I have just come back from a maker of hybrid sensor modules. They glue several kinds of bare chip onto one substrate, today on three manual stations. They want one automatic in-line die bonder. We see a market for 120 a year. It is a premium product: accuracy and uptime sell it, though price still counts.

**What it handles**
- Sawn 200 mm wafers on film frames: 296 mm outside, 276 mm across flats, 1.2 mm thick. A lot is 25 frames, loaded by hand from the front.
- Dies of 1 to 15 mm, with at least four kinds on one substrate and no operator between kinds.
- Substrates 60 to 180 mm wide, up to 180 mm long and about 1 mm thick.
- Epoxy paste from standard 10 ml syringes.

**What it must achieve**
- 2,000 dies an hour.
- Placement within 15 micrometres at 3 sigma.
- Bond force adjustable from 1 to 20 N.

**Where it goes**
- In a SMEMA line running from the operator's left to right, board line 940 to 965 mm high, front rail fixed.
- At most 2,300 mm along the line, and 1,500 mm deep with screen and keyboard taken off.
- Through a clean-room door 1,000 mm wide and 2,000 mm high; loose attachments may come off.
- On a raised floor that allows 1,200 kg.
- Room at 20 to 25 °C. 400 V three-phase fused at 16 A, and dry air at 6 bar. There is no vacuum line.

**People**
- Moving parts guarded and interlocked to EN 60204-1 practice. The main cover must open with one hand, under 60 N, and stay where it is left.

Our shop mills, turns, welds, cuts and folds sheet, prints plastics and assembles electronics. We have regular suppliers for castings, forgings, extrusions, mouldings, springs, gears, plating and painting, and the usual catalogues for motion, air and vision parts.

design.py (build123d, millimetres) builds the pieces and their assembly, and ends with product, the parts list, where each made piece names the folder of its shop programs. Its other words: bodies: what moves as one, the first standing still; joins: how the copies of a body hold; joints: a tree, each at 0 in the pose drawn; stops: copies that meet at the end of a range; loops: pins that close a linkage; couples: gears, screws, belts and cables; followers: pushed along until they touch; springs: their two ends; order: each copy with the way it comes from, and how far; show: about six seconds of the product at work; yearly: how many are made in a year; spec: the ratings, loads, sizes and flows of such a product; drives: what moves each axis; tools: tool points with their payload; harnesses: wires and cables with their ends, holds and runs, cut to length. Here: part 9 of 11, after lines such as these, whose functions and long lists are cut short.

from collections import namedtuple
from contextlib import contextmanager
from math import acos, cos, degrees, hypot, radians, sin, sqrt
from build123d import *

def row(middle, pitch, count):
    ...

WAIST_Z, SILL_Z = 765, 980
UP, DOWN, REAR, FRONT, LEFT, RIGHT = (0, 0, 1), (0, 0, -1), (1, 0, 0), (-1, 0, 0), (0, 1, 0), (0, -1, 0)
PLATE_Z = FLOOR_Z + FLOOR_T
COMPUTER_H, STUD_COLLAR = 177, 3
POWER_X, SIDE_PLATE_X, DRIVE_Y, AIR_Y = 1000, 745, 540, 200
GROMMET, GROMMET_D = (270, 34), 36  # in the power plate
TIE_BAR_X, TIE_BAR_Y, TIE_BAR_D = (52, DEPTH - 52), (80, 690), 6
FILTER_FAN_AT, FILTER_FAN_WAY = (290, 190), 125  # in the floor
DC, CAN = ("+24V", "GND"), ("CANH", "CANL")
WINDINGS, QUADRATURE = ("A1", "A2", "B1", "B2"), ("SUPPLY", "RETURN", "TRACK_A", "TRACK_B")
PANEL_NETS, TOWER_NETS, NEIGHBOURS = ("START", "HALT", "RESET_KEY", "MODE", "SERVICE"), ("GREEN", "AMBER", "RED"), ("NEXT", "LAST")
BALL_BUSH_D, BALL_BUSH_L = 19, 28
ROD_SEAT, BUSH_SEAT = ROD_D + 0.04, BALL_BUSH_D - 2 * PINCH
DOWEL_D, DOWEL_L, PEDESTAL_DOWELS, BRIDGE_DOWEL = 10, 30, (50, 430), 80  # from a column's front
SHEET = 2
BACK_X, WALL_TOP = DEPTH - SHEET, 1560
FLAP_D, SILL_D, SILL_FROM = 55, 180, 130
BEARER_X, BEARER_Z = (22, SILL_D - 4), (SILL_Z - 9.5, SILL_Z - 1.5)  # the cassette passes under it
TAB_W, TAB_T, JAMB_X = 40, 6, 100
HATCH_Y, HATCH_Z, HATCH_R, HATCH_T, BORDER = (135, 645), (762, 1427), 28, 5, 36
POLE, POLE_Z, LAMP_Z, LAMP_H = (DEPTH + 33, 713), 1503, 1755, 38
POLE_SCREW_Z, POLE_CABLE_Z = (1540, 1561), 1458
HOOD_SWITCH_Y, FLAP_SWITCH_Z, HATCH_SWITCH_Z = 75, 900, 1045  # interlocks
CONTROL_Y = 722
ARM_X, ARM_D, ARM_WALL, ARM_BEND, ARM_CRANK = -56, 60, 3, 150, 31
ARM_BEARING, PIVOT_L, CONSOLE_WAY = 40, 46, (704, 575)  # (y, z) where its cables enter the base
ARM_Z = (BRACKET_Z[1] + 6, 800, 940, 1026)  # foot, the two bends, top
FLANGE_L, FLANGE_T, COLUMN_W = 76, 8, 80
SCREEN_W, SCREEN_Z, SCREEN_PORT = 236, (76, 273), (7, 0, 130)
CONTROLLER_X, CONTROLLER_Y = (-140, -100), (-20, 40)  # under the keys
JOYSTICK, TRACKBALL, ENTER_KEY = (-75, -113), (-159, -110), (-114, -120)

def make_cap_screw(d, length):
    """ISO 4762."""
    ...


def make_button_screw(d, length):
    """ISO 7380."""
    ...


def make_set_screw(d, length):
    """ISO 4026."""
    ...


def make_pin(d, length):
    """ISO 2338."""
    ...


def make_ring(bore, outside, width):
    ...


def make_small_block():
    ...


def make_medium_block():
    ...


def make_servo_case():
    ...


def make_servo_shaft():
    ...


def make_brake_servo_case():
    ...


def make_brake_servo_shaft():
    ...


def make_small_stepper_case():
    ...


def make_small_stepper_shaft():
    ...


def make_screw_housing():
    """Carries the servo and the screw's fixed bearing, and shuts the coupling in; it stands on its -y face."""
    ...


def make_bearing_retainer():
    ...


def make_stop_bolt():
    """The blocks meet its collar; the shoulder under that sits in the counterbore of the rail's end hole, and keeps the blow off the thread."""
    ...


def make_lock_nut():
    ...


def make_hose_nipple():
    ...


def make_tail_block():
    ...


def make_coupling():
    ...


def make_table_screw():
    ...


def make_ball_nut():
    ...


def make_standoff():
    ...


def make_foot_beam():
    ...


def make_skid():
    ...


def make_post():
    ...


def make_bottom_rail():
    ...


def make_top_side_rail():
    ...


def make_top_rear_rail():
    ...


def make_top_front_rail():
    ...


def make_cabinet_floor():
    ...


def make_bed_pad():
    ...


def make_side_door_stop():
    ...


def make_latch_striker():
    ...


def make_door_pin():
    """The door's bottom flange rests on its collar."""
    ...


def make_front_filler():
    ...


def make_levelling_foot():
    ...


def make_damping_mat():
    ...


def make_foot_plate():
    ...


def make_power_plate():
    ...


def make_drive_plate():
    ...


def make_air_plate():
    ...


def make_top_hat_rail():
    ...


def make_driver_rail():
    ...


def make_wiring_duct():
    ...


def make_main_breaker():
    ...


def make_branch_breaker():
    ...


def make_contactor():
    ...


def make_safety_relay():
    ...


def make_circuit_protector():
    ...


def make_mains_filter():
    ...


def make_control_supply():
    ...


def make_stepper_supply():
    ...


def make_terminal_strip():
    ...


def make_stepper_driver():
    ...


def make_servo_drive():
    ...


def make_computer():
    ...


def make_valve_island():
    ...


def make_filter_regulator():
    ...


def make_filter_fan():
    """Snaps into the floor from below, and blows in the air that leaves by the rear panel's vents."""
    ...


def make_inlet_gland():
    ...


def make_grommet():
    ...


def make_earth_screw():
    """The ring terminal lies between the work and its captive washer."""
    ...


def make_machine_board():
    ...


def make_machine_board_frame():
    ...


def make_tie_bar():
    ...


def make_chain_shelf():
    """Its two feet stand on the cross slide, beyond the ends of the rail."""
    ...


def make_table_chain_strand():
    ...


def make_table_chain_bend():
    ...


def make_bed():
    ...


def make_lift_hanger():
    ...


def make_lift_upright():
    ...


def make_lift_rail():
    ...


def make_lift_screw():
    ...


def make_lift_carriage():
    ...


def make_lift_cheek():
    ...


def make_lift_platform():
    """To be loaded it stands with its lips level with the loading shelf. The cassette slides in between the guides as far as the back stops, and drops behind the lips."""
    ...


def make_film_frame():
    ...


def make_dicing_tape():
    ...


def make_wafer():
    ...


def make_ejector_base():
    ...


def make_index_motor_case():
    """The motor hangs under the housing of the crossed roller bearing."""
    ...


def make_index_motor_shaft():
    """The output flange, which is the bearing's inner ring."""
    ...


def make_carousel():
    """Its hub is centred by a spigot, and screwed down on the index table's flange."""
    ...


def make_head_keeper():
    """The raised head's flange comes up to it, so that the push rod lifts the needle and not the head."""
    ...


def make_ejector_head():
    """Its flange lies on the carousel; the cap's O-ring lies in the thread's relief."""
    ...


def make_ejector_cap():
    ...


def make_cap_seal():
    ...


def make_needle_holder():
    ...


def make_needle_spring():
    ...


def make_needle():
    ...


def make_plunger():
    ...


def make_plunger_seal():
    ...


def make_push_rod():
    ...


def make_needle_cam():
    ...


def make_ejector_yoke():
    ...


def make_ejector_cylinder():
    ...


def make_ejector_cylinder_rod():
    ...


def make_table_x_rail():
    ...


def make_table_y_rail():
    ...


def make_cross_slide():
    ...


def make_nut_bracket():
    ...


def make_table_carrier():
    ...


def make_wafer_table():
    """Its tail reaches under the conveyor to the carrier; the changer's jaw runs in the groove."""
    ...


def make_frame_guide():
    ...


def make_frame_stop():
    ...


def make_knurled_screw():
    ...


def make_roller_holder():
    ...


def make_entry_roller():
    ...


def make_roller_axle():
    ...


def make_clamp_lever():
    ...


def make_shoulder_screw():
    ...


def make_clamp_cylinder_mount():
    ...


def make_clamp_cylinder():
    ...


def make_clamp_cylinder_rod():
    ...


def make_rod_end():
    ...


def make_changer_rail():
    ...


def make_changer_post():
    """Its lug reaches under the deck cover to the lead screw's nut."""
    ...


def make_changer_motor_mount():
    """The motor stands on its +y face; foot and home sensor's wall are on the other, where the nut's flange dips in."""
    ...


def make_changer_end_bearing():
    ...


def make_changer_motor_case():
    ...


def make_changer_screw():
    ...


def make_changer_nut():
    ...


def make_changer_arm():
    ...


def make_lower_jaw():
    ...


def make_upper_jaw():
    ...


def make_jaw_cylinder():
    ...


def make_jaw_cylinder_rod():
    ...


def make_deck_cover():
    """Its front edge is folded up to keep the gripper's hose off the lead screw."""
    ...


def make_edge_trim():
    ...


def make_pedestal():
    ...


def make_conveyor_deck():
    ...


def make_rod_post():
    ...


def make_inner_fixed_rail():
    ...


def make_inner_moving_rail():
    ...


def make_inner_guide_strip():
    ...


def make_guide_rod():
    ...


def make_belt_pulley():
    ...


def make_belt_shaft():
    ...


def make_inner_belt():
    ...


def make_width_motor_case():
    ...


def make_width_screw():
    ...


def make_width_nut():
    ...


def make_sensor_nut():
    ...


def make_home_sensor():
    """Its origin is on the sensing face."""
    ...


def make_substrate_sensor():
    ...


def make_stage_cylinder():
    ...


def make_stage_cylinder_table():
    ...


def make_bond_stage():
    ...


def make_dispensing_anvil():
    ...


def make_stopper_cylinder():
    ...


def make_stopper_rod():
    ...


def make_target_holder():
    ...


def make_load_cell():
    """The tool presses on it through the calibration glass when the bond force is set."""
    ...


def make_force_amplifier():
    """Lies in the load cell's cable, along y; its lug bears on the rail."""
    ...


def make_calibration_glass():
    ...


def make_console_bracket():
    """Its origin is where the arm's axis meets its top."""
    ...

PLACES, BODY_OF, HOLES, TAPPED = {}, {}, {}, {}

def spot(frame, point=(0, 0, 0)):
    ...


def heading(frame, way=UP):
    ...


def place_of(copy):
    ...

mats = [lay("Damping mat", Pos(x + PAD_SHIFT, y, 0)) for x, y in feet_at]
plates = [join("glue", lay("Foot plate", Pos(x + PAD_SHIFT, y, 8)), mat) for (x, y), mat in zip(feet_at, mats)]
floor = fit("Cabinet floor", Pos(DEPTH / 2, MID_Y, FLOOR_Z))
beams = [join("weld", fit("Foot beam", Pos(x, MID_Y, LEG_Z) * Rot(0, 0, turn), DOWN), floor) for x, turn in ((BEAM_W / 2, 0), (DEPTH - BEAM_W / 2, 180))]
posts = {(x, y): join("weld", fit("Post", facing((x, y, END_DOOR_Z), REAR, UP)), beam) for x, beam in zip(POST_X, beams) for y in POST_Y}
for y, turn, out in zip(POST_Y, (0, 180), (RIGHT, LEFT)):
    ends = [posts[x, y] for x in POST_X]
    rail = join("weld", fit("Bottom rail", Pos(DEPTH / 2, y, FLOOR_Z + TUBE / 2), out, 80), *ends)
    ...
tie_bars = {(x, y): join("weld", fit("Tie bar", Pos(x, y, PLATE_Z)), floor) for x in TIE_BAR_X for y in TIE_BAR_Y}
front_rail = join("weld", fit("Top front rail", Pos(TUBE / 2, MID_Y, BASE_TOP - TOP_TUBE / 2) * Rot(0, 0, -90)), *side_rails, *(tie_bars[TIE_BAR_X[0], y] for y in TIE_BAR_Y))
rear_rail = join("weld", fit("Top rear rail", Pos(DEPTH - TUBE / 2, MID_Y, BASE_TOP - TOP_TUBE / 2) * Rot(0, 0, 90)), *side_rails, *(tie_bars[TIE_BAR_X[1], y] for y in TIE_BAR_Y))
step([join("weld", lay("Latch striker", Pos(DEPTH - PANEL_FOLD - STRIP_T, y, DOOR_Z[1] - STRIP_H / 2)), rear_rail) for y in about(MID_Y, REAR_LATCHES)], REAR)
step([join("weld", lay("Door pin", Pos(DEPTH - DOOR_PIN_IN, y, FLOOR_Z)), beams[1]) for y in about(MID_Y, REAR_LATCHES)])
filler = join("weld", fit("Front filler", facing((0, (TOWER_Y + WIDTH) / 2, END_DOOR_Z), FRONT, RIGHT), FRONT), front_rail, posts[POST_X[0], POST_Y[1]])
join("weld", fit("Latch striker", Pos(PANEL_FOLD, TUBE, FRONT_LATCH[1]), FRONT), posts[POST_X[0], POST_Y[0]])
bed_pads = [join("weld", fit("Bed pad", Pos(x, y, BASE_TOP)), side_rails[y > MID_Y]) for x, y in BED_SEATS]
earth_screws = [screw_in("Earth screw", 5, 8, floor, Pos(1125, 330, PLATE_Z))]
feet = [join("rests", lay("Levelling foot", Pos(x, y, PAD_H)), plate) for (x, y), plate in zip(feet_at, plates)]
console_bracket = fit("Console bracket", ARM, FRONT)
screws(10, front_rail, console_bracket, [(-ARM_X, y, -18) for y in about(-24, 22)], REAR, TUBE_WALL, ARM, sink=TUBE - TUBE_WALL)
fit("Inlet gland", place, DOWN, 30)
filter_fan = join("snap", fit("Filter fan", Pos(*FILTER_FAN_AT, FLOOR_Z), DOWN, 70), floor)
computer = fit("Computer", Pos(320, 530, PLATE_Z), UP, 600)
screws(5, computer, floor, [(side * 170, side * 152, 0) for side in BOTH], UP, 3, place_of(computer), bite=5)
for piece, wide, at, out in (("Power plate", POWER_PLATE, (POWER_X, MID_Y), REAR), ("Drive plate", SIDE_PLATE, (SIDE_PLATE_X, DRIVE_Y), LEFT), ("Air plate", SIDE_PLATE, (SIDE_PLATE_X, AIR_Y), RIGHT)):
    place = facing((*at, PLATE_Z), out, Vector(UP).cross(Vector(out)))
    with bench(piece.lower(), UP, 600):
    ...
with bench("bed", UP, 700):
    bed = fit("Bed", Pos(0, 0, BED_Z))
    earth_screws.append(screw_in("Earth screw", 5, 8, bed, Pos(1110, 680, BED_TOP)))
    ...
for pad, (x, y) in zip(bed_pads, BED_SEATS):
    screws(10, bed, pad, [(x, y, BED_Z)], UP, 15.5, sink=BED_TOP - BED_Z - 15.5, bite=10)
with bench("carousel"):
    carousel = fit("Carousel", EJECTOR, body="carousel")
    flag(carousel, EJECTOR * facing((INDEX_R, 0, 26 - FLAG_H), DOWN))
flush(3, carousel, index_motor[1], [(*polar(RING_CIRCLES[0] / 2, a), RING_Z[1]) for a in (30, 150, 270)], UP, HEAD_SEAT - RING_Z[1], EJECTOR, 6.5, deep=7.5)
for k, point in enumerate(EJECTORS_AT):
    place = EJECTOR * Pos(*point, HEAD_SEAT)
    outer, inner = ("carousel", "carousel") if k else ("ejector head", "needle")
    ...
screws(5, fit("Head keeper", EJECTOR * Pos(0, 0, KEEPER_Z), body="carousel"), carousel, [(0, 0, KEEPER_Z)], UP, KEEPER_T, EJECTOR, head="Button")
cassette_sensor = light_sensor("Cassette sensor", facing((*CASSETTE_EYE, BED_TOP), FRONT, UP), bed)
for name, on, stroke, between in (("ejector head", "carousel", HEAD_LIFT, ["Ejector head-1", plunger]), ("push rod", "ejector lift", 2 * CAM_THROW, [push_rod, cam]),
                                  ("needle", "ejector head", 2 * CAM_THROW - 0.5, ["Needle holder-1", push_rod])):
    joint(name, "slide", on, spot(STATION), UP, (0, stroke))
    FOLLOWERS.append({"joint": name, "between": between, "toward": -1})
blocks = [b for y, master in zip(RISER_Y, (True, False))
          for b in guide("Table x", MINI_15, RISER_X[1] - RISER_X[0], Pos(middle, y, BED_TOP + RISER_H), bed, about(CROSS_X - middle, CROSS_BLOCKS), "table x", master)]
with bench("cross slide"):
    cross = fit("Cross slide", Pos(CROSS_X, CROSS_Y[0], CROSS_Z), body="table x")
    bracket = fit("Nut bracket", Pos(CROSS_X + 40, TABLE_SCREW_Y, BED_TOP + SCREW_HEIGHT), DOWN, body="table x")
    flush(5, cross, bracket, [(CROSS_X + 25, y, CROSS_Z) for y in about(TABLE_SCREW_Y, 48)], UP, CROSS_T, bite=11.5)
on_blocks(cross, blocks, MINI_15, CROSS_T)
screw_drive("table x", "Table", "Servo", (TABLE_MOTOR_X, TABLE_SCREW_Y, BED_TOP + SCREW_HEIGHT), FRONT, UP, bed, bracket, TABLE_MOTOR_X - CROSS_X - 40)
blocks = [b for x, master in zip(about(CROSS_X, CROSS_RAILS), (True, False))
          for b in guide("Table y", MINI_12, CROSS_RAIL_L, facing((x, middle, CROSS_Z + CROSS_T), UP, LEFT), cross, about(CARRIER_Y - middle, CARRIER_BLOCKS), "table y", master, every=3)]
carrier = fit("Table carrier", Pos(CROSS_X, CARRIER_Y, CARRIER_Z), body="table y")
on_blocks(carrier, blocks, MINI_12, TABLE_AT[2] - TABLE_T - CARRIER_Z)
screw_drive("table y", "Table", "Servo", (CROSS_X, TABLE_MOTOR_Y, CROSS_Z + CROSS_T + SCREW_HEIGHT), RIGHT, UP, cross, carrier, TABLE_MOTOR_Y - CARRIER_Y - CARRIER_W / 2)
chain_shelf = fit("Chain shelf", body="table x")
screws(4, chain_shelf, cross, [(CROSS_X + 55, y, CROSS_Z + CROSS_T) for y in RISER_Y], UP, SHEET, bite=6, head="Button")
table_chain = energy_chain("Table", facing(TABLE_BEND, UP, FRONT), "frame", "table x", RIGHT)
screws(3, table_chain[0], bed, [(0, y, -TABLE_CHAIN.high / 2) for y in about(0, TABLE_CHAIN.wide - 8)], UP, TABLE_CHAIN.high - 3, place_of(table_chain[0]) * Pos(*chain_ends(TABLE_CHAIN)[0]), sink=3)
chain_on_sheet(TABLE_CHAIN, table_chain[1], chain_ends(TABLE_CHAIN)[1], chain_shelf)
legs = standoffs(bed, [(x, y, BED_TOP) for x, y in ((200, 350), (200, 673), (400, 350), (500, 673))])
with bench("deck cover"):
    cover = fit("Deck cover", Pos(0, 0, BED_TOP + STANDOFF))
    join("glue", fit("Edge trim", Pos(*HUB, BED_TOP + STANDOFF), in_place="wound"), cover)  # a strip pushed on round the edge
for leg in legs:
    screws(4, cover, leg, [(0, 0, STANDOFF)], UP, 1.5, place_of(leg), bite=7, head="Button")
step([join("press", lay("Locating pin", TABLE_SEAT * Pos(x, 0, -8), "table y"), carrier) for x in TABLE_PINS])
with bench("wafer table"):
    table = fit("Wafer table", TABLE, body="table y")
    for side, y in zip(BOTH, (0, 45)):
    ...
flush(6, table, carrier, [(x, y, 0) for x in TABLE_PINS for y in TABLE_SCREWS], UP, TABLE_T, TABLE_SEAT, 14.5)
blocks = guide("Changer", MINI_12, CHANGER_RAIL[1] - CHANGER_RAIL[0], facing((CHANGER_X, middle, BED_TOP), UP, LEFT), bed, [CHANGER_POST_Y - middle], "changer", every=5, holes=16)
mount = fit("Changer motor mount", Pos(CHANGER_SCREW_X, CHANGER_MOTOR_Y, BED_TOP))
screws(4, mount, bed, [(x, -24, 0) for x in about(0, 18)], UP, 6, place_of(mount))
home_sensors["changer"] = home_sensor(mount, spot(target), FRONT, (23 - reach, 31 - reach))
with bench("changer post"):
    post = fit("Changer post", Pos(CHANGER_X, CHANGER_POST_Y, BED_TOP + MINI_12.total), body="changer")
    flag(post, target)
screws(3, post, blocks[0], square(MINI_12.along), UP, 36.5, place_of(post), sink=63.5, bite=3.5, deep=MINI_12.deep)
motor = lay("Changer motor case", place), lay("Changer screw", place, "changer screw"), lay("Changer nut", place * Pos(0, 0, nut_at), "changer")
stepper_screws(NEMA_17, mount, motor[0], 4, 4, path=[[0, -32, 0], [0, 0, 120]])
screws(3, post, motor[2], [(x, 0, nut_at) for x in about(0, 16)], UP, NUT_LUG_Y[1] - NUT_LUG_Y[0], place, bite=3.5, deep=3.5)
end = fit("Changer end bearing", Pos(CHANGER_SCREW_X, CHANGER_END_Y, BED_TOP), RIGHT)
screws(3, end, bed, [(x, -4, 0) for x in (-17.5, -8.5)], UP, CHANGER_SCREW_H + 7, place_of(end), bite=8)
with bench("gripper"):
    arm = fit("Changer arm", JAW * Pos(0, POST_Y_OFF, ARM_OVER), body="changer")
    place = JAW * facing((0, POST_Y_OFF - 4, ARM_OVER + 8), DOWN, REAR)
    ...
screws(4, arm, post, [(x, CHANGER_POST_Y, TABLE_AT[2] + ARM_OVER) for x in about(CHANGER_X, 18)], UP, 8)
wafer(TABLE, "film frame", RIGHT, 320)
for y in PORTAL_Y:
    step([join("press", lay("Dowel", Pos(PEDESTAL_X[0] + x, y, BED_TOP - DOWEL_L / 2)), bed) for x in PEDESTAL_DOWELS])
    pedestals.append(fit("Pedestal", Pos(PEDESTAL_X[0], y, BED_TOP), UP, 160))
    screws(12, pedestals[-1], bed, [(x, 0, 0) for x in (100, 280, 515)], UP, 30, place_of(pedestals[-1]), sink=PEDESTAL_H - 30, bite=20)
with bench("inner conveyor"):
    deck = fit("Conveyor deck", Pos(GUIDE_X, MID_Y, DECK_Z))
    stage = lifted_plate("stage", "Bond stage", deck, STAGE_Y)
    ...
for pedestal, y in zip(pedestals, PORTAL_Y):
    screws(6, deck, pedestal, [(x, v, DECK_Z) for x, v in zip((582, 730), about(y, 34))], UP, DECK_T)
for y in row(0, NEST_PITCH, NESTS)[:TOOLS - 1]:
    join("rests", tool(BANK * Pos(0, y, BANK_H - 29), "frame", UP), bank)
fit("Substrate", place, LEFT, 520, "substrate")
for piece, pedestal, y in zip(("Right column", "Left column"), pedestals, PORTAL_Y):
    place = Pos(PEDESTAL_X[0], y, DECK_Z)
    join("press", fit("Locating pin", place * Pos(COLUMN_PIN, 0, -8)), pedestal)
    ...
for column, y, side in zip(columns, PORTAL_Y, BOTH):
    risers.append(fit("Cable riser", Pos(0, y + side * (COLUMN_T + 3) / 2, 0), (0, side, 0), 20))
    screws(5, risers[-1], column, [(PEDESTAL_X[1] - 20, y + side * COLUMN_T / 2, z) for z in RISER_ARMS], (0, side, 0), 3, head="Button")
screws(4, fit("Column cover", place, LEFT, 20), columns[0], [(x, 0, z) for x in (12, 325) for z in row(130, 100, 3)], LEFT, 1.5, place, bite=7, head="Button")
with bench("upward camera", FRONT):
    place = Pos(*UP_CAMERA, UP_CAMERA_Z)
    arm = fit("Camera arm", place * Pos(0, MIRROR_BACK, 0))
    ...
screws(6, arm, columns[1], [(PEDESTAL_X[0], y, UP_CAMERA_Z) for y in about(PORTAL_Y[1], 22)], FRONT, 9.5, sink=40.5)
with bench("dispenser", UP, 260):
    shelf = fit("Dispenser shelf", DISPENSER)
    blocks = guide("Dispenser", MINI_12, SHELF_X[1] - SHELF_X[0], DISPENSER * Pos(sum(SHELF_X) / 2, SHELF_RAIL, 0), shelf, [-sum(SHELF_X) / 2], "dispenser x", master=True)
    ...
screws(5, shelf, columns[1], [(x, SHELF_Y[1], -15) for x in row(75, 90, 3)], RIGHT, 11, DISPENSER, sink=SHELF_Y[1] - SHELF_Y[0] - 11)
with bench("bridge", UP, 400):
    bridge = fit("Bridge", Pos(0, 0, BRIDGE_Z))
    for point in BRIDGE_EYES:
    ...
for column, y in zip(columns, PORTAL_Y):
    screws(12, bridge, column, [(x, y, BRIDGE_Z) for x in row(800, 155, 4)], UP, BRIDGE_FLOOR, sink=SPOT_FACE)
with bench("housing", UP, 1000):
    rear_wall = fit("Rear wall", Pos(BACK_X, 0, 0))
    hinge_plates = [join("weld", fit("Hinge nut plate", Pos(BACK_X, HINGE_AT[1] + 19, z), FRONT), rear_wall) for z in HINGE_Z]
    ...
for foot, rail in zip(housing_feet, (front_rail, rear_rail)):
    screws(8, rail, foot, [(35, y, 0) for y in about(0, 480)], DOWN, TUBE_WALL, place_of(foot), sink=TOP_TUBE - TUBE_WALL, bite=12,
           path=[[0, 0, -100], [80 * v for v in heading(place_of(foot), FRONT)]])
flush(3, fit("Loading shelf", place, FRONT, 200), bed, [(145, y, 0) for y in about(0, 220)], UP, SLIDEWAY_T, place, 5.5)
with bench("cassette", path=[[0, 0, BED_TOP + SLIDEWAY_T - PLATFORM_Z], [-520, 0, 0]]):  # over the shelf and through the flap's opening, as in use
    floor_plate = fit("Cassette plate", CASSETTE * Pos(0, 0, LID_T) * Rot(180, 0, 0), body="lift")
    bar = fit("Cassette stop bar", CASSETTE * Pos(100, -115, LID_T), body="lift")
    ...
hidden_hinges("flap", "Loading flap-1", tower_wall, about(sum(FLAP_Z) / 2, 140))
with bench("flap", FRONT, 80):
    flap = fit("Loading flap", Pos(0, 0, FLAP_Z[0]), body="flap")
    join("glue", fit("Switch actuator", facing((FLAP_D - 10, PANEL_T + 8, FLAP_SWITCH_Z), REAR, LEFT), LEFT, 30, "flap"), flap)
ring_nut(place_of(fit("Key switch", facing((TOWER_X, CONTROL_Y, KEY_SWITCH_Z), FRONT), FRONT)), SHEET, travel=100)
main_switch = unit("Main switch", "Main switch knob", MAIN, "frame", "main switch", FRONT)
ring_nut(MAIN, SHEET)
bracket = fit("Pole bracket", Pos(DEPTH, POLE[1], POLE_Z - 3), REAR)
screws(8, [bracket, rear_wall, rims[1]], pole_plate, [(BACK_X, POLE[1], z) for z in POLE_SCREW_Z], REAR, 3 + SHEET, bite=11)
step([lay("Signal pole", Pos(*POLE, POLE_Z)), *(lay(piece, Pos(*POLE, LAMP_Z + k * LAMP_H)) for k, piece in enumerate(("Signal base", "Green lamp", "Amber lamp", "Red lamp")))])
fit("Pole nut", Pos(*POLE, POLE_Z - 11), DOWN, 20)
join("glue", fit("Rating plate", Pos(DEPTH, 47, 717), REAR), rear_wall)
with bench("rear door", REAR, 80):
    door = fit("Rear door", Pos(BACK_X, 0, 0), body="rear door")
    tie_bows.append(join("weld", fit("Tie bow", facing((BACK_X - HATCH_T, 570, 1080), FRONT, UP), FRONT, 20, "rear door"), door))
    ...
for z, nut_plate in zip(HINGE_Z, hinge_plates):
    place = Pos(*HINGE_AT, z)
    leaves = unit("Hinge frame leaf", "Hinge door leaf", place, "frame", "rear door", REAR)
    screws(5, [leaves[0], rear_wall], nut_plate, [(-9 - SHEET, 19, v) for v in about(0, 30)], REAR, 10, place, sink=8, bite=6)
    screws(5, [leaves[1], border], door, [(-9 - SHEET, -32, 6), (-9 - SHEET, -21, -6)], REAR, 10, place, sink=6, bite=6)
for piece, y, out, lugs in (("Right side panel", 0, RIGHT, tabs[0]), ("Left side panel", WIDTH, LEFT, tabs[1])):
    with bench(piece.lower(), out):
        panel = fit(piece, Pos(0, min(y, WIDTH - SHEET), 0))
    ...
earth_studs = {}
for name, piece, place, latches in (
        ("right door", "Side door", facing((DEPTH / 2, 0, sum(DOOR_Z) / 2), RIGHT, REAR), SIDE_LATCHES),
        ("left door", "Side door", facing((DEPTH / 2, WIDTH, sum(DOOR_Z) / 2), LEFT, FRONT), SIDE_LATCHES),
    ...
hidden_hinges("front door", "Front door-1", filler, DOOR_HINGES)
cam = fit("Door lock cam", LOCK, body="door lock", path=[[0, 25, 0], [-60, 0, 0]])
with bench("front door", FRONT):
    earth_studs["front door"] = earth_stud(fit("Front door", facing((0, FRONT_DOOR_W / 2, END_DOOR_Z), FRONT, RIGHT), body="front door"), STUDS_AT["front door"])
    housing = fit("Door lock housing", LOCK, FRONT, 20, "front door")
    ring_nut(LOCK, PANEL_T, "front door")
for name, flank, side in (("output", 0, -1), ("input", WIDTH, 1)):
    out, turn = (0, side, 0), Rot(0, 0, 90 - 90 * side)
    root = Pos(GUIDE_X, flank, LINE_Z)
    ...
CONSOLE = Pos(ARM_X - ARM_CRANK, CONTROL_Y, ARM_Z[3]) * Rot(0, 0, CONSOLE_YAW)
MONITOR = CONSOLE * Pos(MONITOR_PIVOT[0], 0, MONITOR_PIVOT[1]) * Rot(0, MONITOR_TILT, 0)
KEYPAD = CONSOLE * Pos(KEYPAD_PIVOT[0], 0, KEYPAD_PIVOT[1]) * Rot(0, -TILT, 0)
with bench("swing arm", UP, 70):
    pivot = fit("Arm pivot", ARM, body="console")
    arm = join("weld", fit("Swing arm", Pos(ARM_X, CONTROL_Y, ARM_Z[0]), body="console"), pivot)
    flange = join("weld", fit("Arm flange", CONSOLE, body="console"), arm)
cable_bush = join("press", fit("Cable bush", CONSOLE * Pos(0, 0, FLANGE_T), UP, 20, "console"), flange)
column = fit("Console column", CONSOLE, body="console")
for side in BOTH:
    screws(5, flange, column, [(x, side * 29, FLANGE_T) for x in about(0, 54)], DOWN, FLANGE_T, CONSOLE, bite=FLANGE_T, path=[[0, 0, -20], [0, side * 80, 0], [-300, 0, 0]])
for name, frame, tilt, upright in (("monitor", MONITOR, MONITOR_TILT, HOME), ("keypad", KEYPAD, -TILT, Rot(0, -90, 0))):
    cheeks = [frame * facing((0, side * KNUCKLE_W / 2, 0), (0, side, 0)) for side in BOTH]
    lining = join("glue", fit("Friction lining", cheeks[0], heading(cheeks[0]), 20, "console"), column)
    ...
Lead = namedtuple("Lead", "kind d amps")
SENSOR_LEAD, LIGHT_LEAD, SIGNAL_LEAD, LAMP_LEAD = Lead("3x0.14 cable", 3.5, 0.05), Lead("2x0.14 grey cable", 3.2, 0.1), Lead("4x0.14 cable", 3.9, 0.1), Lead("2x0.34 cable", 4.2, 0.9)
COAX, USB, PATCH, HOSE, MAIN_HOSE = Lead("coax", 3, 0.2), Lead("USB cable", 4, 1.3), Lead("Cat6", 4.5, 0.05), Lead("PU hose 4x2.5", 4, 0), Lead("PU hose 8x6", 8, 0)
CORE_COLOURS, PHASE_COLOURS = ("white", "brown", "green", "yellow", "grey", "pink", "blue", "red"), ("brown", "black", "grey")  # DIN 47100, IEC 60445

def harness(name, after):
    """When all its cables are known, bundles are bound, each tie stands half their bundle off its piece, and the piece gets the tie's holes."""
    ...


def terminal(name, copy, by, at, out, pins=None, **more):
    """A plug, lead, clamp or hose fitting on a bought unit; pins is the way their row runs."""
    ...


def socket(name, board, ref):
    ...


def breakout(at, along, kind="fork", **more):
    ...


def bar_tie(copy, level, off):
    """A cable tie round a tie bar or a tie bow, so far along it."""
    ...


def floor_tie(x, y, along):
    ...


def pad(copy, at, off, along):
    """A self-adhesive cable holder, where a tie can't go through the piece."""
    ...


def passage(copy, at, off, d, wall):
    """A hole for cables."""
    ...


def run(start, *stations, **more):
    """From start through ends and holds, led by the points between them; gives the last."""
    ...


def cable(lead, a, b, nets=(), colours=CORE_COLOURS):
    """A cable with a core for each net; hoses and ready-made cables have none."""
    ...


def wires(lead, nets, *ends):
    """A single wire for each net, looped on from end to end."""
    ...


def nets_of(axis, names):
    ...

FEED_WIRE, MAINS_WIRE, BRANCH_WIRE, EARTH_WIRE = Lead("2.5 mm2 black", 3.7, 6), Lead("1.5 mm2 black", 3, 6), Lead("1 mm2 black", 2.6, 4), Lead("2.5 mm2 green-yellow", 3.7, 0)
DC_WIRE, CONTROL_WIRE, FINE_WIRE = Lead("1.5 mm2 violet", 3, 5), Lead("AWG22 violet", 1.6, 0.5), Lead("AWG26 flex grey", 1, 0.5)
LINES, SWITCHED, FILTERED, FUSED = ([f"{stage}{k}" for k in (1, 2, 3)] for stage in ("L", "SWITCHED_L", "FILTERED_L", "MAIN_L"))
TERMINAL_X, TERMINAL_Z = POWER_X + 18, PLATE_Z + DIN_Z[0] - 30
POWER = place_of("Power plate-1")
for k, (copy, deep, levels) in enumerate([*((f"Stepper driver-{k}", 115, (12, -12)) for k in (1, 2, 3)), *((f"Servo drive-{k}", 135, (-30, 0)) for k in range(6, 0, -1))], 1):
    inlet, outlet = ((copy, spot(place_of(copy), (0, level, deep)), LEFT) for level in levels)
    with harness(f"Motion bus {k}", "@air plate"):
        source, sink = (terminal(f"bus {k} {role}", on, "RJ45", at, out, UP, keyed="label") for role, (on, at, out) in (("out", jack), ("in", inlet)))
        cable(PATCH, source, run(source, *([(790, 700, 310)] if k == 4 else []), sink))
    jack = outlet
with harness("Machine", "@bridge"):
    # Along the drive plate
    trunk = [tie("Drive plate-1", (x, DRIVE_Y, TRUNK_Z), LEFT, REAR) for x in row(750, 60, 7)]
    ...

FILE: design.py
# ---- Wiring: the cabinet's floor, the housing and the earth ----
with harness("Housing", "@rear door"):
    behind = [floor_tie(1085, y, LEFT) for y in (150, 260, 420, 520, 610)]
    run(*behind)
    dc_terminals, mains_terminals, relay, stepper_supply = (run(behind[k], terminal(name, copy, "ferrule", (x, y, z), DOWN, pins, pitch=pitch)) for k, name, copy, x, y, z, pins, pitch in (
        (1, "24 V terminals", "Terminal strip-1", TERMINAL_X, 190, TERMINAL_Z, LEFT, 5.2), (2, "mains terminals", "Terminal strip-2", TERMINAL_X, 367, TERMINAL_Z, LEFT, 3.5),
        (3, "relay inputs", "Safety relay-1", POWER_X + 52, 458, TERMINAL_Z - 20, REAR, 5), (4, "48 V", "Stepper supply-1", POWER_X + 90, 566, TERMINAL_Z - 32, LEFT, 5)))
    beside = [floor_tie(x, 703, REAR) for x in row(535, -190, 5)]
    run(behind[-1], spot(POWER, (*GROMMET, 0)), *beside)
    supply, panel_port, rear_port = (run(beside[k], socket(name, "Machine board", ref)) for name, ref, k in (("board supply", "J1", 0), ("panel port", "J6", 1), ("rear port", "J7", 0)))
    wires(DC_WIRE, DC, dc_terminals, supply)
    wires(CONTROL_WIRE, ["SAFE"], relay, supply)
    feeds = [terminal(f"driver {k} supply", f"Stepper driver-{k}", "pluggable 5.08 2", spot(place_of(f"Stepper driver-{k}"), (0, -42, 97)), LEFT, REAR) for k in (3, 2, 1)]
    run(beside[1], *feeds)
    wires(DC_WIRE, ["+48V", "0V_48"], stepper_supply, *feeds)
    cable(Lead("3x1 cable", 6.3, 1.5), mains_terminals, run(beside[2], terminal("computer mains", computer, "C13", (470, 675, 200), LEFT, REAR)), ["COMPUTER_L", "N", "PE"], PHASE_COLOURS)

    # The control tower
    tower_ties = [bar_tie(tie_bars[TIE_BAR_X[0], TIE_BAR_Y[1]], z, REAR) for z in (100, 250, 400)]
    tower = run(beside[-1], *tower_ties, (76, 700, 650), breakout((76, CONTROL_Y, 800), UP))
    cable(Lead("6x2.5 cable", 11.5, 6), mains_terminals, run(tower, (100, CONTROL_Y, 900), terminal("main switch", main_switch[0], "ferrule", spot(MAIN, (0, 0, -50)), REAR, LEFT, pitch=3.5)),
          LINES + SWITCHED, PHASE_COLOURS)
    bow = [bar_tie(tie_bows[2], level, LEFT) for level in (-160, 10, 170)]
    run(tower, (105, 700, 950), *bow)
    keys = [run(hold, terminal(copy.lower().replace("-", " "), copy, "ferrule", spot(place_of(copy), (0, 0, -38)), heading(place_of(copy), DOWN), LEFT, pitch=4)) for hold, copy in (
        (tower, "Key switch-1"), (bow[1], "Selector switch-1"), (bow[1], "Push button-3"), (bow[2], "Push button-2"), (bow[2], "Push button-1"), (bow[2], "Stop switch-1"))]
    cable(SIGNAL_LEAD, relay, keys.pop(), nets_of("stop", WINDINGS))
    wires(CONTROL_WIRE, ["+24V"], panel_port, *keys)
    for net, key in zip(PANEL_NETS[::-1], keys):
        wires(CONTROL_WIRE, [net], panel_port, key)

    # The cabinet's fan, and the interlocks of flap, hood and rear door
    right_floor = [floor_tie(x, 80, REAR) for x in row(520, -230, 4)]
    corner = run(behind[0], (990, 68, 145), *right_floor,
                 *(bar_tie(tie_bars[TIE_BAR_X[0], TIE_BAR_Y[0]], z, REAR) for z in (80, 230, 380)), (74, 70, 650), pad(jamb, (80, SHEET + TAB_T, 780), LEFT, UP))
    cable(Lead("2x1 cable", 5.7, 0.2), dc_terminals, run(right_floor[2], terminal("filter fan", filter_fan, "spring", spot(place_of(filter_fan), (FILTER_FAN_WAY / 2 - 0.2, -40, 45)), REAR, LEFT, pitch=5)), DC)
    dump_valve = run(right_floor[0], terminal("dump valve", "Filter regulator-1", "lead", spot(place_of("Filter regulator-1"), (33, -55, 36)), DOWN))
    wires(CONTROL_WIRE, ["AIR_ON"], relay, dump_valve)  # without it the valve vents the machine
    wires(CONTROL_WIRE, ["GND"], dc_terminals, dump_valve)
    hood_plug, sill_hole = spot(place_of("Guard switch-3"), (13, 0, 6.5)), (150, 28, SILL_Z)  # beside the cassette's way
    for copy in (sill, bearer):
        passage(copy, sill_hole, UP, 18, SILL_Z - BEARER_Z[0])
    guards = (run(corner, terminal("flap guard", "Guard switch-1", "lead", (FLAP_D + 17, SHEET + TAB_T + 6.5, FLAP_SWITCH_Z - 18), DOWN)),
              run(corner, pad(jamb, (150, SHEET + TAB_T, 930), LEFT, UP), sill_hole, (155, 55, 1000), terminal("hood guard", "Guard switch-3", "M8 4", hood_plug, REAR)),
              run(behind[0], *(bar_tie(tie_bars[TIE_BAR_X[1], TIE_BAR_Y[0]], z, FRONT) for z in (100, 250, 400)), (1131, TIE_BAR_Y[0], 625), (1145, TIE_BAR_Y[0], 720), bar_tie(tie_bows[0], -150, LEFT),
                  terminal("door guard", "Guard switch-2", "lead", (1182, HATCH_Y[0] - 17, HATCH_SWITCH_Z - 18), DOWN)))
    for guard in guards:
        cable(SIGNAL_LEAD, relay, guard, nets_of(guard, WINDINGS))

    # The rear wall, the signal tower and the rear door, to which a loop hangs beside the hinges
    rear = run(behind[-1], *(bar_tie(tie_bars[TIE_BAR_X[1], TIE_BAR_Y[1]], z, FRONT) for z in (100, 250, 400)), (1128, TIE_BAR_Y[1], 620), breakout((1150, 680, 730), UP))
    wall_ties, door_ties = ([bar_tie(copy, level, off) for level in levels] for copy, off, levels in ((tie_bows[1], RIGHT, (-170, 0, 170)), (tie_bows[3], LEFT, (-170, 0, 150))))
    run(rear, *wall_ties)
    cable(Lead("4x0.14 grey cable", 4.5, 0.2), rear_port, run(wall_ties[2], (BACK_X, POLE[1], POLE_CABLE_Z), (*POLE, POLE_Z),
                                                            terminal("signal tower", "Signal base-1", "M5 4", (*POLE, LAMP_Z), DOWN, after="Signal base-1")), ["+24V", *TOWER_NETS])
    run(wall_ties[1], (1160, 618, 1200), door_ties[1], cover="spiral")
    for hold in door_ties[::2]:
        run(door_ties[1], hold)
    fans = [terminal(f"fan {k}", f"Fan-{k}", "lead", spot(place_of(f"Fan-{k}"), (0, 0, 3)), FRONT) for k in (2, 1)]
    run(door_ties[2], *fans)
    wires(CONTROL_WIRE, DC, rear_port, *fans)
    for k, name in enumerate(NEIGHBOURS, 1):  # SMEMA: pins 1 and 2 machine ready, 3 and 4 board available
        line = run(door_ties[0], terminal(f"line socket {k}", f"Line socket-{k}", "solder", spot(place_of(f"Line socket-{k}"), (0, 0, -12)), FRONT, UP, pitch=4), cover="sleeve")
        pairs = [["+24V", f"{name}_READY"], [f"{name}_CALL_1", f"{name}_CALL_2"]]
        wires(CONTROL_WIRE, sum(pairs if name == "NEXT" else pairs[::-1], []), rear_port, line)

    # Base, bed, housing and door each have an earth screw
    for name, copy, hold, out in zip(("base", "bed", "housing", "door"), earth_screws, (behind[1], rear, rear, door_ties[1]), (RIGHT, REAR, LEFT, DOWN)):
        ring = terminal(f"{name} earth", copy, "ring M5", spot(place_of(copy)), out, heading(place_of(copy)))
        wires(EARTH_WIRE, ["PE"], dc_terminals, run(hold, ring))

    # The cabinet's doors each have a stud; their wires are long enough to reach it with the door ajar
    for (name, copy), hold in zip(earth_studs.items(), (right_floor[2], beside[3], behind[2], tower_ties[1])):
        ring = terminal(f"{name} earth", copy, "ring M5", spot(place_of(copy)), DOWN, heading(place_of(copy)))
        wires(MAINS_WIRE._replace(amps=0), ["PE"], dc_terminals, run(hold, Vector(spot(place_of(copy), (0, 0, 60))) - (0, 0, 60), ring))

# ---- Wiring: the console. Both cables twist in the swing arm ----
with harness("Console", "@keypad"):
    ports = [terminal(name, computer, "USB-C", (150, y, PLATE_Z + COMPUTER_H), UP, LEFT, keyed="label") for name, y in (("screen port", 640), ("keypad port", 615))]
    base_tie = run(ports[0], bar_tie(tie_bars[TIE_BAR_X[0], TIE_BAR_Y[1]], 350, RIGHT))
    run(base_tie, ports[1])
    arm_top = run(base_tie, (0, *CONSOLE_WAY), (ARM_X, CONTROL_Y, ARM_Z[0]), breakout(spot(CONSOLE, (0, 0, FLANGE_T / 2)), UP, "bush", by=cable_bush))
    cable(USB, ports[0], run(arm_top, spot(MONITOR), terminal("screen", "Screen-1", "USB-C", spot(MONITOR, SCREEN_PORT), heading(MONITOR, DOWN), heading(MONITOR, LEFT), after="Screen-1")))
    cable(USB._replace(amps=0.1), ports[1], run(arm_top, spot(CONSOLE, (-10, 0, 26)), spot(KEYPAD),
                             terminal("key panel", "Key panel-1", "JST GH 5", spot(KEYPAD, (CONTROLLER_X[1] - 1, 0, 0)), heading(KEYPAD, REAR), heading(KEYPAD, LEFT), after="Key panel-1")))
with harness("Keypad", "Enter key-1"):
    KEYS = KEYPAD * Pos(sum(CONTROLLER_X) / 2, CONTROLLER_Y[0] + 1, 0)
    hub = terminal("key hub", "Key panel-1", "JST GH 10", spot(KEYS), heading(KEYS, RIGHT), heading(KEYS, REAR))
    fork = run(hub, breakout(spot(KEYS, (0, -35, 0)), heading(KEYS, LEFT)))
    for piece, at, signals in (("Joystick", JOYSTICK, QUADRATURE), ("Trackball", TRACKBALL, QUADRATURE), ("Enter key", ENTER_KEY, WINDINGS[:2])):
        wires(FINE_WIRE, nets_of(piece, signals), hub, run(fork, terminal(piece.lower(), f"{piece}-1", "lead", spot(KEYPAD * Pos(*at), (0, 11, 0)), heading(KEYPAD, LEFT))))

if __name__ == "__main__":
    assembly = Compound(children=[
        *[place * piece for piece in [make_damping_mat()] for place in PLACES["Damping mat"]],  # Damping mat
        *[place * piece for piece in [make_foot_plate()] for place in PLACES["Foot plate"]],  # Foot plate
        PLACES["Cabinet floor"][0] * make_cabinet_floor(),  # Cabinet floor-1
        *[place * piece for piece in [make_foot_beam()] for place in PLACES["Foot beam"]],  # Foot beam
        *[place * piece for piece in [make_post()] for place in PLACES["Post"]],  # Post
        *[place * piece for piece in [make_bottom_rail()] for place in PLACES["Bottom rail"]],  # Bottom rail
        *[place * piece for piece in [make_skid()] for place in PLACES["Skid"]],  # Skid
        *[place * piece for piece in [make_top_side_rail()] for place in PLACES["Top side rail"]],  # Top side rail
        *[place * piece for piece in [make_side_door_stop()] for place in PLACES["Side door stop"]],  # Side door stop
        *[place * piece for piece in [make_door_pin()] for place in PLACES["Door pin"]],  # Door pin
        *[place * piece for piece in [make_tie_bar()] for place in PLACES["Tie bar"]],  # Tie bar
        PLACES["Top front rail"][0] * make_top_front_rail(),  # Top front rail-1
        PLACES["Top rear rail"][0] * make_top_rear_rail(),  # Top rear rail-1
        *[place * piece for piece in [make_latch_striker()] for place in PLACES["Latch striker"]],  # Latch striker
        PLACES["Front filler"][0] * make_front_filler(),  # Front filler-1
        *[place * piece for piece in [make_bed_pad()] for place in PLACES["Bed pad"]],  # Bed pad
        *[place * piece for piece in [make_earth_screw()] for place in PLACES["Earth screw"]],  # Earth screw
        *[place * piece for piece in [make_levelling_foot()] for place in PLACES["Levelling foot"]],  # Levelling foot
        PLACES["Console bracket"][0] * make_console_bracket(),  # Console bracket-1
        *[place * piece for piece in [make_cap_screw(10, 25)] for place in PLACES["Cap screw M10x25"]],  # Cap screw M10x25
        PLACES["Inlet gland"][0] * make_inlet_gland(),  # Inlet gland-1
        PLACES["Filter fan"][0] * make_filter_fan(),  # Filter fan-1
        PLACES["Computer"][0] * make_computer(),  # Computer-1
        *[place * piece for piece in [make_cap_screw(5, 8)] for place in PLACES["Cap screw M5x8"]],  # Cap screw M5x8
        PLACES["Power plate"][0] * make_power_plate(),  # Power plate-1
        *[place * piece for piece in [make_top_hat_rail()] for place in PLACES["Top hat rail"]],  # Top hat rail
        *[place * piece for piece in [make_button_screw(4, 8)] for place in PLACES["Button screw M4x8"]],  # Button screw M4x8
        *[place * piece for piece in [make_terminal_strip()] for place in PLACES["Terminal strip"]],  # Terminal strip
        PLACES["Safety relay"][0] * make_safety_relay(),  # Safety relay-1
        PLACES["Circuit protector"][0] * make_circuit_protector(),  # Circuit protector-1
        PLACES["Stepper supply"][0] * make_stepper_supply(),  # Stepper supply-1
        PLACES["Mains filter"][0] * make_mains_filter(),  # Mains filter-1
        PLACES["Main breaker"][0] * make_main_breaker(),  # Main breaker-1
        *[place * piece for piece in [make_branch_breaker()] for place in PLACES["Branch breaker"]],  # Branch breaker
        *[place * piece for piece in [make_contactor()] for place in PLACES["Contactor"]],  # Contactor
        PLACES["Control supply"][0] * make_control_supply(),  # Control supply-1
        *[place * piece for piece in [make_wiring_duct()] for place in PLACES["Wiring duct"]],  # Wiring duct
        PLACES["Grommet"][0] * make_grommet(),  # Grommet-1
        PLACES["Drive plate"][0] * make_drive_plate(),  # Drive plate-1
        PLACES["Driver rail"][0] * make_driver_rail(),  # Driver rail-1
        *[place * piece for piece in [make_stepper_driver()] for place in PLACES["Stepper driver"]],  # Stepper driver
        PLACES["Machine board frame"][0] * make_machine_board_frame(),  # Machine board frame-1
        PLACES["Machine board"][0] * make_machine_board(),  # Machine board-1
        *[place * piece for piece in [make_cap_screw(3, 12)] for place in PLACES["Cap screw M3x12"]],  # Cap screw M3x12
        *[place * piece for piece in [make_servo_drive()] for place in PLACES["Servo drive"]],  # Servo drive
        PLACES["Air plate"][0] * make_air_plate(),  # Air plate-1
        PLACES["Valve island"][0] * make_valve_island(),  # Valve island-1
        PLACES["Filter regulator"][0] * make_filter_regulator(),  # Filter regulator-1
        PLACES["Bed"][0] * make_bed(),  # Bed-1
        PLACES["Lift upright"][0] * make_lift_upright(),  # Lift upright-1
        PLACES["Lift hanger"][0] * make_lift_hanger(),  # Lift hanger-1
        *[place * piece for piece in [make_cap_screw(6, 20)] for place in PLACES["Cap screw M6x20"]],  # Cap screw M6x20
        *[place * piece for piece in [make_lift_rail()] for place in PLACES["Lift rail"]],  # Lift rail
        *[place * piece for piece in [make_cap_screw(3, 10)] for place in PLACES["Cap screw M3x10"]],  # Cap screw M3x10
        *[place * piece for piece in [make_medium_block()] for place in PLACES["Medium block"]],  # Medium block
        *[place * piece for piece in [make_stop_bolt()] for place in PLACES["Stop bolt"]],  # Stop bolt
        PLACES["Lift carriage"][0] * make_lift_carriage(),  # Lift carriage-1
        PLACES["Lift screw"][0] * make_lift_screw(),  # Lift screw-1
        *[place * piece for piece in [make_ball_nut()] for place in PLACES["Ball nut"]],  # Ball nut
        *[place * piece for piece in [make_cap_screw(4, 16)] for place in PLACES["Cap screw M4x16"]],  # Cap screw M4x16
        *[place * piece for piece in [make_screw_housing()] for place in PLACES["Screw housing"]],  # Screw housing
        *[place * piece for piece in [make_ring(12.6, 22, 11)] for place in PLACES["Fixed bearing outer"]],  # Fixed bearing outer
        *[place * piece for piece in [make_ring(8, 12.5, 11)] for place in PLACES["Fixed bearing inner"]],  # Fixed bearing inner
        *[place * piece for piece in [make_bearing_retainer()] for place in PLACES["Bearing retainer"]],  # Bearing retainer
        *[place * piece for piece in [make_cap_screw(5, 20)] for place in PLACES["Cap screw M5x20"]],  # Cap screw M5x20
        *[place * piece for piece in [make_lock_nut()] for place in PLACES["Lock nut"]],  # Lock nut

        *[place * piece for piece in [make_coupling()] for place in PLACES["Coupling"]],  # Coupling
        *[place * piece for piece in [make_brake_servo_case()] for place in PLACES["Brake servo case"]],  # Brake servo case
        *[place * piece for piece in [make_brake_servo_shaft()] for place in PLACES["Brake servo shaft"]],  # Brake servo shaft
        *[place * piece for piece in [make_cap_screw(4, 12)] for place in PLACES["Cap screw M4x12"]],  # Cap screw M4x12
        *[place * piece for piece in [make_set_screw(4, 6)] for place in PLACES["Set screw M4x6"]],  # Set screw M4x6
        *[place * piece for piece in [make_lift_cheek()] for place in PLACES["Lift cheek"]],  # Lift cheek
        *[place * piece for piece in [make_cap_screw(5, 16)] for place in PLACES["Cap screw M5x16"]],  # Cap screw M5x16
        PLACES["Lift platform"][0] * make_lift_platform(),  # Lift platform-1
        *[place * piece for piece in [make_pin(6, 16)] for place in PLACES["Locating pin"]],  # Locating pin
        *[place * piece for piece in [make_cap_screw(8, 50)] for place in PLACES["Cap screw M8x50"]],  # Cap screw M8x50
        PLACES["Ejector base"][0] * make_ejector_base(),  # Ejector base-1
        PLACES["Plunger bush"][0] * make_ring(12, 16, 18),  # Plunger bush-1
        PLACES["Index motor case"][0] * make_index_motor_case(),  # Index motor case-1
        PLACES["Index motor shaft"][0] * make_index_motor_shaft(),  # Index motor shaft-1
        *[place * piece for piece in [make_cap_screw(3, 8)] for place in PLACES["Cap screw M3x8"]],  # Cap screw M3x8
        *[place * piece for piece in [make_home_sensor()] for place in PLACES["Home sensor"]],  # Home sensor
        *[place * piece for piece in [make_sensor_nut()] for place in PLACES["Sensor nut"]],  # Sensor nut
        PLACES["Ejector cylinder"][0] * make_ejector_cylinder(),  # Ejector cylinder-1
        PLACES["Ejector cylinder rod"][0] * make_ejector_cylinder_rod(),  # Ejector cylinder rod-1
        PLACES["Ejector yoke"][0] * make_ejector_yoke(),  # Ejector yoke-1
        PLACES["Plunger"][0] * make_plunger(),  # Plunger-1
        *[place * piece for piece in [make_small_stepper_case()] for place in PLACES["Small stepper case"]],  # Small stepper case
        *[place * piece for piece in [make_small_stepper_shaft()] for place in PLACES["Small stepper shaft"]],  # Small stepper shaft
        *[place * piece for piece in [make_cap_screw(2.5, 6)] for place in PLACES["Cap screw M2.5x6"]],  # Cap screw M2.5x6
        PLACES["Needle cam"][0] * make_needle_cam(),  # Needle cam-1
        *[place * piece for piece in [make_pin(3, 14)] for place in PLACES["Lever pin"]],  # Lever pin
        *[place * piece for piece in [make_hose_nipple()] for place in PLACES["Hose nipple"]],  # Hose nipple
        PLACES["Plunger seal"][0] * make_plunger_seal(),  # Plunger seal-1
        PLACES["Push rod"][0] * make_push_rod(),  # Push rod-1
        PLACES["Carousel"][0] * make_carousel(),  # Carousel-1
        *[place * piece for piece in [make_set_screw(3, 5)] for place in PLACES["Set screw M3x5"]],  # Set screw M3x5
        *[place * piece for piece in [make_ejector_head()] for place in PLACES["Ejector head"]],  # Ejector head
        *[place * piece for piece in [make_needle_holder()] for place in PLACES["Needle holder"]],  # Needle holder
        *[place * piece for piece in [make_needle()] for place in PLACES["Needle"]],  # Needle
        *[place * piece for piece in [make_needle_spring()] for place in PLACES["Needle spring"]],  # Needle spring
        *[place * piece for piece in [make_cap_seal()] for place in PLACES["Cap seal"]],  # Cap seal
        *[place * piece for piece in [make_ejector_cap()] for place in PLACES["Ejector cap"]],  # Ejector cap
        PLACES["Head keeper"][0] * make_head_keeper(),  # Head keeper-1
        *[place * piece for piece in [make_button_screw(5, 12)] for place in PLACES["Button screw M5x12"]],  # Button screw M5x12
        *[place * piece for piece in [make_table_x_rail()] for place in PLACES["Table x rail"]],  # Table x rail
        PLACES["Cross slide"][0] * make_cross_slide(),  # Cross slide-1
        PLACES["Nut bracket"][0] * make_nut_bracket(),  # Nut bracket-1
        *[place * piece for piece in [make_table_screw()] for place in PLACES["Table screw"]],  # Table screw
        *[place * piece for piece in [make_servo_case()] for place in PLACES["Servo case"]],  # Servo case
        *[place * piece for piece in [make_servo_shaft()] for place in PLACES["Servo shaft"]],  # Servo shaft
        *[place * piece for piece in [make_tail_block()] for place in PLACES["Tail block"]],  # Tail block
        *[place * piece for piece in [make_ring(12.6, 22, 7)] for place in PLACES["Tail bearing outer"]],  # Tail bearing outer
        *[place * piece for piece in [make_ring(8, 12.5, 7)] for place in PLACES["Tail bearing inner"]],  # Tail bearing inner
        *[place * piece for piece in [make_table_y_rail()] for place in PLACES["Table y rail"]],  # Table y rail
        *[place * piece for piece in [make_small_block()] for place in PLACES["Small block"]],  # Small block
        PLACES["Table carrier"][0] * make_table_carrier(),  # Table carrier-1
        *[place * piece for piece in [make_cap_screw(3, 20)] for place in PLACES["Cap screw M3x20"]],  # Cap screw M3x20
        PLACES["Chain shelf"][0] * make_chain_shelf(),  # Chain shelf-1
        PLACES["Table chain strand"][0] * make_table_chain_strand(),  # Table chain strand-1
        PLACES["Table chain bend"][0] * make_table_chain_bend(),  # Table chain bend-1
        *[place * piece for piece in [make_button_screw(3, 8)] for place in PLACES["Button screw M3x8"]],  # Button screw M3x8
        *[place * piece for piece in [make_standoff()] for place in PLACES["Standoff"]],  # Standoff
        PLACES["Deck cover"][0] * make_deck_cover(),  # Deck cover-1
        PLACES["Edge trim"][0] * make_edge_trim(),  # Edge trim-1
        PLACES["Wafer table"][0] * make_wafer_table(),  # Wafer table-1
        *[place * piece for piece in [make_frame_guide()] for place in PLACES["Frame guide"]],  # Frame guide
        *[place * piece for piece in [make_frame_stop()] for place in PLACES["Frame stop"]],  # Frame stop
        *[place * piece for piece in [make_knurled_screw()] for place in PLACES["Knurled screw"]],  # Knurled screw
        *[place * piece for piece in [make_roller_holder()] for place in PLACES["Roller holder"]],  # Roller holder
        *[place * piece for piece in [make_entry_roller()] for place in PLACES["Entry roller"]],  # Entry roller
        *[place * piece for piece in [make_roller_axle()] for place in PLACES["Roller axle"]],  # Roller axle
        PLACES["Clamp lever"][0] * make_clamp_lever(),  # Clamp lever-1
        PLACES["Shoulder screw"][0] * make_shoulder_screw(),  # Shoulder screw-1
        PLACES["Clamp cylinder mount"][0] * make_clamp_cylinder_mount(),  # Clamp cylinder mount-1
        PLACES["Clamp cylinder"][0] * make_clamp_cylinder(),  # Clamp cylinder-1
        PLACES["Clamp cylinder rod"][0] * make_clamp_cylinder_rod(),  # Clamp cylinder rod-1
        PLACES["Rod end"][0] * make_rod_end(),  # Rod end-1
        PLACES["Changer rail"][0] * make_changer_rail(),  # Changer rail-1
        PLACES["Changer motor mount"][0] * make_changer_motor_mount(),  # Changer motor mount-1
        PLACES["Changer post"][0] * make_changer_post(),  # Changer post-1
        *[place * piece for piece in [make_cap_screw(3, 40)] for place in PLACES["Cap screw M3x40"]],  # Cap screw M3x40
        PLACES["Changer motor case"][0] * make_changer_motor_case(),  # Changer motor case-1
        PLACES["Changer screw"][0] * make_changer_screw(),  # Changer screw-1
        PLACES["Changer nut"][0] * make_changer_nut(),  # Changer nut-1
        PLACES["Changer end bearing"][0] * make_changer_end_bearing(),  # Changer end bearing-1
        PLACES["Changer arm"][0] * make_changer_arm(),  # Changer arm-1
        PLACES["Jaw cylinder"][0] * make_jaw_cylinder(),  # Jaw cylinder-1
        PLACES["Jaw cylinder rod"][0] * make_jaw_cylinder_rod(),  # Jaw cylinder rod-1
        PLACES["Upper jaw"][0] * make_upper_jaw(),  # Upper jaw-1
        PLACES["Lower jaw"][0] * make_lower_jaw(),  # Lower jaw-1
        *[place * piece for piece in [make_dicing_tape()] for place in PLACES["Dicing tape"]],  # Dicing tape
        *[place * piece for piece in [make_film_frame()] for place in PLACES["Film frame"]],  # Film frame
        *[place * piece for piece in [make_wafer()] for place in PLACES["Wafer"]],  # Wafer
        *[place * piece for piece in [make_pin(DOWEL_D, DOWEL_L)] for place in PLACES["Dowel"]],  # Dowel
        *[place * piece for piece in [make_pedestal()] for place in PLACES["Pedestal"]],  # Pedestal
        *[place * piece for piece in [make_cap_screw(12, 50)] for place in PLACES["Cap screw M12x50"]],  # Cap screw M12x50
        PLACES["Conveyor deck"][0] * make_conveyor_deck(),  # Conveyor deck-1
        *[place * piece for piece in [make_stage_cylinder()] for place in PLACES["Stage cylinder"]],  # Stage cylinder
        *[place * piece for piece in [make_stage_cylinder_table()] for place in PLACES["Stage cylinder table"]],  # Stage cylinder table
        PLACES["Bond stage"][0] * make_bond_stage(),  # Bond stage-1
        PLACES["Stopper cylinder"][0] * make_stopper_cylinder(),  # Stopper cylinder-1
        PLACES["Stopper rod"][0] * make_stopper_rod(),  # Stopper rod-1
        *[place * piece for piece in [make_guide_rod()] for place in PLACES["Guide rod"]],  # Guide rod
        PLACES["Inner fixed rail"][0] * make_inner_fixed_rail(),  # Inner fixed rail-1
        *[place * piece for piece in [make_substrate_sensor()] for place in PLACES["Substrate sensor"]],  # Substrate sensor
        *[place * piece for piece in [make_ring(18, 24, 5)] for place in PLACES["Pulley bearing outer"]],  # Pulley bearing outer
        *[place * piece for piece in [make_ring(15, 17.9, 5)] for place in PLACES["Pulley bearing inner"]],  # Pulley bearing inner
        *[place * piece for piece in [make_belt_pulley()] for place in PLACES["Belt pulley"]],  # Belt pulley
        *[place * piece for piece in [make_inner_belt()] for place in PLACES["Inner belt"]],  # Inner belt
        *[place * piece for piece in [make_inner_guide_strip()] for place in PLACES["Inner guide strip"]],  # Inner guide strip
        PLACES["Inner moving rail"][0] * make_inner_moving_rail(),  # Inner moving rail-1
        *[place * piece for piece in [make_ring(ROD_SEAT, BALL_BUSH_D, BALL_BUSH_L)] for place in PLACES["Rail bush"]],  # Rail bush
        *[place * piece for piece in [make_belt_shaft()] for place in PLACES["Belt shaft"]],  # Belt shaft
        *[place * piece for piece in [make_width_motor_case()] for place in PLACES["Width motor case"]],  # Width motor case
        *[place * piece for piece in [make_width_screw()] for place in PLACES["Width screw"]],  # Width screw
        *[place * piece for piece in [make_width_nut()] for place in PLACES["Width nut"]],  # Width nut
        *[place * piece for piece in [make_rod_post()] for place in PLACES["Rod post"]],  # Rod post
        PLACES["Dispensing anvil"][0] * make_dispensing_anvil(),  # Dispensing anvil-1
        PLACES["Target holder"][0] * make_target_holder(),  # Target holder-1
        PLACES["Load cell"][0] * make_load_cell(),  # Load cell-1
        PLACES["Calibration glass"][0] * make_calibration_glass(),  # Calibration glass-1
        PLACES["Force amplifier"][0] * make_force_amplifier(),  # Force amplifier-1
